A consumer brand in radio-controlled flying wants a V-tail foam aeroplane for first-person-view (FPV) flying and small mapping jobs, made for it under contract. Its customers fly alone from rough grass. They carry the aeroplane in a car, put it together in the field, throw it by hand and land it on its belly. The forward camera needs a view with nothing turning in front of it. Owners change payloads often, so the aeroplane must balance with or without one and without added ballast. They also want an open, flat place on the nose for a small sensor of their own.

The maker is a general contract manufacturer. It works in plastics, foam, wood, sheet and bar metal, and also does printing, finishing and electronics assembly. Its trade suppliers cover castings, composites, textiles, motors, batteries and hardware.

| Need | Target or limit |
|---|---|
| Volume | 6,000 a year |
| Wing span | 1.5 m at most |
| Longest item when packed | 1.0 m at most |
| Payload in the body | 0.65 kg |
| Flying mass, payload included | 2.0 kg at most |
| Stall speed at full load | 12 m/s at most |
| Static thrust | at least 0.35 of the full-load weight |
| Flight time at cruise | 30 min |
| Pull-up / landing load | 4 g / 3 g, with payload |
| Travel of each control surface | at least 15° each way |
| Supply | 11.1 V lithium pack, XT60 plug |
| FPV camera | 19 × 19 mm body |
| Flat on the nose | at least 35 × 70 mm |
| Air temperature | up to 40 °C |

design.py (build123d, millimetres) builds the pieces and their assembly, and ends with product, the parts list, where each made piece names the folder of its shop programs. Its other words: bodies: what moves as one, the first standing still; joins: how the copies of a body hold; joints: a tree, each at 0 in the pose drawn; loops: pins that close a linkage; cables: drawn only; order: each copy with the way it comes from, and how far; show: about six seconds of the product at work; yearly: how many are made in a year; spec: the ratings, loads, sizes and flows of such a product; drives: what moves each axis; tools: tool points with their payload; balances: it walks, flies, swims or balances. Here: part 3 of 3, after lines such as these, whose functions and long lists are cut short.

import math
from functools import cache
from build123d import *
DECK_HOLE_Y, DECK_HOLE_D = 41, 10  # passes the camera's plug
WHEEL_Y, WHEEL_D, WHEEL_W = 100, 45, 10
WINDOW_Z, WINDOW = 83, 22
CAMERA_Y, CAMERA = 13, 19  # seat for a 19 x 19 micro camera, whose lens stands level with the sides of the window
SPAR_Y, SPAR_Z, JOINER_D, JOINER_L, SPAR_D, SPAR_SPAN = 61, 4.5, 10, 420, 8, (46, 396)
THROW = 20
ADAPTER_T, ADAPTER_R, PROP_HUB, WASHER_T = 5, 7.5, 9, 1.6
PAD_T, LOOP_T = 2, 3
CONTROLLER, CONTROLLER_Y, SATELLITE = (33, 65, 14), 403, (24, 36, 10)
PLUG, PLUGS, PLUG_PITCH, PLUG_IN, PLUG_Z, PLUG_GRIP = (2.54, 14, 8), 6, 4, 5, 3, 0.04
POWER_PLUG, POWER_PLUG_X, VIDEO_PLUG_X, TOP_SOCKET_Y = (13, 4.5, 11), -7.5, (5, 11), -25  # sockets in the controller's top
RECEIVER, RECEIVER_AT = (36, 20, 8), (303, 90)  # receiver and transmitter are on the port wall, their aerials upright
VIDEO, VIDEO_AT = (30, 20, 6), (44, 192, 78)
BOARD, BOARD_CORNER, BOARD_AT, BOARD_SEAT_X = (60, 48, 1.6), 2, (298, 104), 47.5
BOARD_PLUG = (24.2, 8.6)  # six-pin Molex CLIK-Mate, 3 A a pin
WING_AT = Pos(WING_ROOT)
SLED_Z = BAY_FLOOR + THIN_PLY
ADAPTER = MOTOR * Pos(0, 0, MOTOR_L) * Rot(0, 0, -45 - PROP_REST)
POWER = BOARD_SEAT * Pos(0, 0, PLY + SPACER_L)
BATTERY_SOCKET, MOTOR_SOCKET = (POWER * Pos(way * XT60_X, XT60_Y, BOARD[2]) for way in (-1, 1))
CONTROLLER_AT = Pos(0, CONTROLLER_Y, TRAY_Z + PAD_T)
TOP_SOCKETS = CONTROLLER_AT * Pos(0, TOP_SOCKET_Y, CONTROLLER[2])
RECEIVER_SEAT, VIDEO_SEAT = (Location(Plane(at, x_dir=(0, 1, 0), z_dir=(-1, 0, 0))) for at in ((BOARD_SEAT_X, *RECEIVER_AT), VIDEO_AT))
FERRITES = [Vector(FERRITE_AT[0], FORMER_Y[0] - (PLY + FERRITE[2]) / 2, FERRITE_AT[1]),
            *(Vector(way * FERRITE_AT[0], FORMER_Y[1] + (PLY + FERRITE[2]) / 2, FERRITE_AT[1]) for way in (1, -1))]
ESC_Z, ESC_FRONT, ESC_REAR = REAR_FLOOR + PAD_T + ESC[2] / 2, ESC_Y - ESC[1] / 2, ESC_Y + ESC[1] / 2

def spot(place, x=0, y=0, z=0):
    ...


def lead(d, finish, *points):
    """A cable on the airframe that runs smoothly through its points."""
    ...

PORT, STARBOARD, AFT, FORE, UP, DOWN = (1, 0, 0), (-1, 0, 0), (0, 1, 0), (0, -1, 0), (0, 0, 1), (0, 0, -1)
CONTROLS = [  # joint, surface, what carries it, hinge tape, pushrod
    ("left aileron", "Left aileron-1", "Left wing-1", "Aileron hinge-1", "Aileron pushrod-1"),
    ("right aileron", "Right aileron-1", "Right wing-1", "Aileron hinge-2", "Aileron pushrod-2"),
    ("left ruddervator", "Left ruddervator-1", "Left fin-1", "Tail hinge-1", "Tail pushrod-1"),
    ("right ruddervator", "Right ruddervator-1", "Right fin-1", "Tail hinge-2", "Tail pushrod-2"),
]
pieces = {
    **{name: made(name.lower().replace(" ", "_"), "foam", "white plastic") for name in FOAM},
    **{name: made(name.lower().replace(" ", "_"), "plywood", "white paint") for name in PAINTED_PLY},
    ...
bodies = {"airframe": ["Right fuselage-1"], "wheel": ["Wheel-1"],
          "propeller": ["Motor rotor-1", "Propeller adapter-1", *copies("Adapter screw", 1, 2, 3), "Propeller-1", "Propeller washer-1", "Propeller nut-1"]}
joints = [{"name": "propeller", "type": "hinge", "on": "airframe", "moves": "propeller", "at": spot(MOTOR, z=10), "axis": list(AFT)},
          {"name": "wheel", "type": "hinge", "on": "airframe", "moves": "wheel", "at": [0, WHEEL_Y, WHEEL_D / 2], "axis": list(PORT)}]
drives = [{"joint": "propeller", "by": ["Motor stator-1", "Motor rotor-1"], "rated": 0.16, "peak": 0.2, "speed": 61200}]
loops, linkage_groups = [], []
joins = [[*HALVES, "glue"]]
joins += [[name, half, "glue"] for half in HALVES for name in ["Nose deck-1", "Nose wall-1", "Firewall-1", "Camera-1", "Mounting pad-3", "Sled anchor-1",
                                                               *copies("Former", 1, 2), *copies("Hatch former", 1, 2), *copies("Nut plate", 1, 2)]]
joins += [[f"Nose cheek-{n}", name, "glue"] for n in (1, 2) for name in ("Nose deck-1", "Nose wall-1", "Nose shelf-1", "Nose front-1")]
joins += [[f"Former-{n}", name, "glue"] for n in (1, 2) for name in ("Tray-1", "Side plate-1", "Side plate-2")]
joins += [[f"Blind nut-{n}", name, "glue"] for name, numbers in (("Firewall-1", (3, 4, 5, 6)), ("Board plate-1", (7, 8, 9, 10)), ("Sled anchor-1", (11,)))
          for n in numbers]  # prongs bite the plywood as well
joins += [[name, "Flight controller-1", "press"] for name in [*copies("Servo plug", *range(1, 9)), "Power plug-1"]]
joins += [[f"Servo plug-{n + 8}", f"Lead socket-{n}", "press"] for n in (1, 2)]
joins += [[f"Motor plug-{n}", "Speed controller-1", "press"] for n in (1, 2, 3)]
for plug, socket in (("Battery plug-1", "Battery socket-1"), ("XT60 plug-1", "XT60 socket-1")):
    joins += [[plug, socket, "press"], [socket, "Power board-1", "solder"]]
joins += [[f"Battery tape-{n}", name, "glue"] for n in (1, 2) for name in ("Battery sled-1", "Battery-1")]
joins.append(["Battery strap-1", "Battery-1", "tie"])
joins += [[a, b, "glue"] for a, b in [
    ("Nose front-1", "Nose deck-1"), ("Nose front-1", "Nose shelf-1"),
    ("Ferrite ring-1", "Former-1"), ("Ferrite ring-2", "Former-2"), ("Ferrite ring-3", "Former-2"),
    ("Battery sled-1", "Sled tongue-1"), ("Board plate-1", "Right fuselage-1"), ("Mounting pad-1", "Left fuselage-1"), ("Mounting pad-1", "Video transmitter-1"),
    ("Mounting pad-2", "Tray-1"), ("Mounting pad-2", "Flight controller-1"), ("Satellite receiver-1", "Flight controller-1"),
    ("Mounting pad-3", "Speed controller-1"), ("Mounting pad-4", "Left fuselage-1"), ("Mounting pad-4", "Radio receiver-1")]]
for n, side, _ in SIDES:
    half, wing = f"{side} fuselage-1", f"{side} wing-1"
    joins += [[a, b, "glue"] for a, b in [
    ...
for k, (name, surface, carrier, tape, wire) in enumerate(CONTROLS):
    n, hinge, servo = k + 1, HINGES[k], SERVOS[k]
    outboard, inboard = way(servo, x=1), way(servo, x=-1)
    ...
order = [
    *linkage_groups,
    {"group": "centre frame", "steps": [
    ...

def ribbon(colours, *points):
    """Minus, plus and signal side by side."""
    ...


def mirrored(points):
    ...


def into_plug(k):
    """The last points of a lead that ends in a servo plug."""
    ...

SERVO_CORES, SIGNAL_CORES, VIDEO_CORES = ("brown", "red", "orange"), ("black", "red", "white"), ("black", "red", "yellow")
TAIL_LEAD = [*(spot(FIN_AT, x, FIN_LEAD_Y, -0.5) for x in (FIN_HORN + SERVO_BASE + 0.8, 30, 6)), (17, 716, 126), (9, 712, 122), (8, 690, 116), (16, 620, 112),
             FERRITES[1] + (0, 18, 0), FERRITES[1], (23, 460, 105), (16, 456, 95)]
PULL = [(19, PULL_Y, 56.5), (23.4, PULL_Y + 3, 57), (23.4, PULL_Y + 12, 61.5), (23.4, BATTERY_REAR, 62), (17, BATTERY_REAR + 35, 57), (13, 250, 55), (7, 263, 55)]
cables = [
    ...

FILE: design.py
    *ribbon(SERVO_CORES, *TAIL_LEAD, *into_plug(4)),
    *ribbon(SERVO_CORES, *mirrored(TAIL_LEAD), *into_plug(1)),
    *ribbon(SIGNAL_CORES, (0, ESC_FRONT + 4, ESC_Z + 4.5), (0, ESC_FRONT + 1, 73), (-2, 476, 87), (-2, 466, 88), (-2, 458, 87), *into_plug(2)),
    *ribbon(SIGNAL_CORES, spot(RECEIVER_SEAT, RECEIVER[0] / 2, 0, 6), (39, 331, 94), (37, 342, 112), (27, 355, 122), (10, 366, 124), (17, 384, 110), (18, 425, 100), (12, 454, 96), (4, 455, 91), *into_plug(3)),
    *(core for k, cores in ((-1, ("black", "black", "white")), (1, ("yellow", "red", "red")))
      for core in ribbon(cores, spot(POWER, BOARD_PLUG[0], BOARD_PLUG[1] + 3 * k, BOARD[2] + 6), (-29, 327 + k, 114 + 3 * k), (-28, 352, 121 + 2 * k), (-11, 361, 124 + 1.7 * k),
                         (-9 + k, 370, 123 + 1.7 * k), *(spot(TOP_SOCKETS, POWER_PLUG_X + 3 * k, 0, POWER_PLUG[2] - PLUG_IN + z) for z in (10, 0)))),
    *ribbon(VIDEO_CORES, (0, CAMERA_Y + CAMERA, WINDOW_Z + 2), (0, DECK_HOLE_Y - 2, 89), (0, DECK_HOLE_Y, 100), (0, DECK_HOLE_Y + 2, 109), (2, 60, 111), (3, 108, 111), (3, 124, 123), (3, 134, 123),
            (5, 146, 112), (16, 165, 106), (31, 215, 102), (33, 250, 101), (32, 325, 102), FERRITES[0] + (2, -12, 1.7), FERRITES[0] + (0, 0, 1.7), (22, 370, 111), (9, 375, 114), *into_plug(6)),
    *ribbon(VIDEO_CORES, spot(VIDEO_SEAT, VIDEO[0] / 2, 0, PAD_T + 3), (37, 222, 82), (33, 255, 95), (32, 325, 98), FERRITES[0] + (2, -12, -1.7), FERRITES[0] - (0, 0, 1.7),
            (23, 371, 106), (16, 377, 109), *into_plug(7)),
    *ribbon(VIDEO_CORES, spot(CONTROLLER_AT, 0, SATELLITE[1] / 2, CONTROLLER[2] + 5), spot(CONTROLLER_AT, 0, SATELLITE[1] / 2 + 6, CONTROLLER[2] + 5),
            spot(CONTROLLER_AT, 0, SATELLITE[1] / 2 + 10, CONTROLLER[2])),
    lead(1.5, "white fabric", (0, *PULL[0][1:]), *PULL, *mirrored(PULL[::-1]), (0, *PULL[0][1:])),  # a loop under the pack draws the sled aft, then lifts the pack off it
]

product = {
    "name": "Foam aeroplane",
    "yearly": 6000,
    "pieces": pieces,
    "bodies": bodies,
    "joins": joins,
    "joints": joints,
    "loops": loops,
    "drives": drives,
    "balances": True,
    "tools": [{"on": "Right fuselage-1", "at": [0, 325, SLED_Z], "payload_kg": 0.65}],
    "cables": cables,
    "order": order,
    "show": [
        {"move": {"propeller": 720, "left aileron": THROW, "right aileron": -THROW}, "seconds": 1, "steady": True},
        {"move": {"propeller": 1800, "left aileron": -THROW, "right aileron": THROW}, "seconds": 1.2, "steady": True},
        {"move": {"propeller": 2880, "left aileron": 0, "right aileron": 0, "left ruddervator": THROW, "right ruddervator": THROW}, "seconds": 1.2, "steady": True},
        {"move": {"propeller": 3960, "left ruddervator": -THROW, "right ruddervator": -THROW}, "seconds": 1.2, "steady": True},
        {"move": {"propeller": 4680, "left ruddervator": THROW, "right ruddervator": -THROW}, "seconds": 0.8, "steady": True},
        {"move": {"propeller": 5400, "left ruddervator": 0, "right ruddervator": 0}, "seconds": 0.8, "steady": True},
    ],
    "spec": {"grams": 2000, "size": [1300, None, None], "volts": 11.1, "loads": [
        {"on": "Left wing-1", "newtons": 47, "way": list(UP), "at": spot(WING_AT, 250, SPAR_Y, SPAR_Z)},  # half the lift at 4 g, with the payload
        {"on": "Wheel-1", "newtons": 71, "way": list(UP), "at": [0, WHEEL_Y, 0]},  # landing at 3 g
        {"on": "Propeller-1", "newtons": 9.4, "way": list(FORE), "at": spot(ADAPTER, z=ADAPTER_T + PROP_HUB)},
        {"on": "Battery socket-1", "newtons": 45, "way": list(PORT), "at": spot(BATTERY_SOCKET, z=12)},  # the battery's plug is pulled
        *({"joint": name, "newton_metres": 0.18} for name, *_ in CONTROLS)]},  # a stalled servo
}
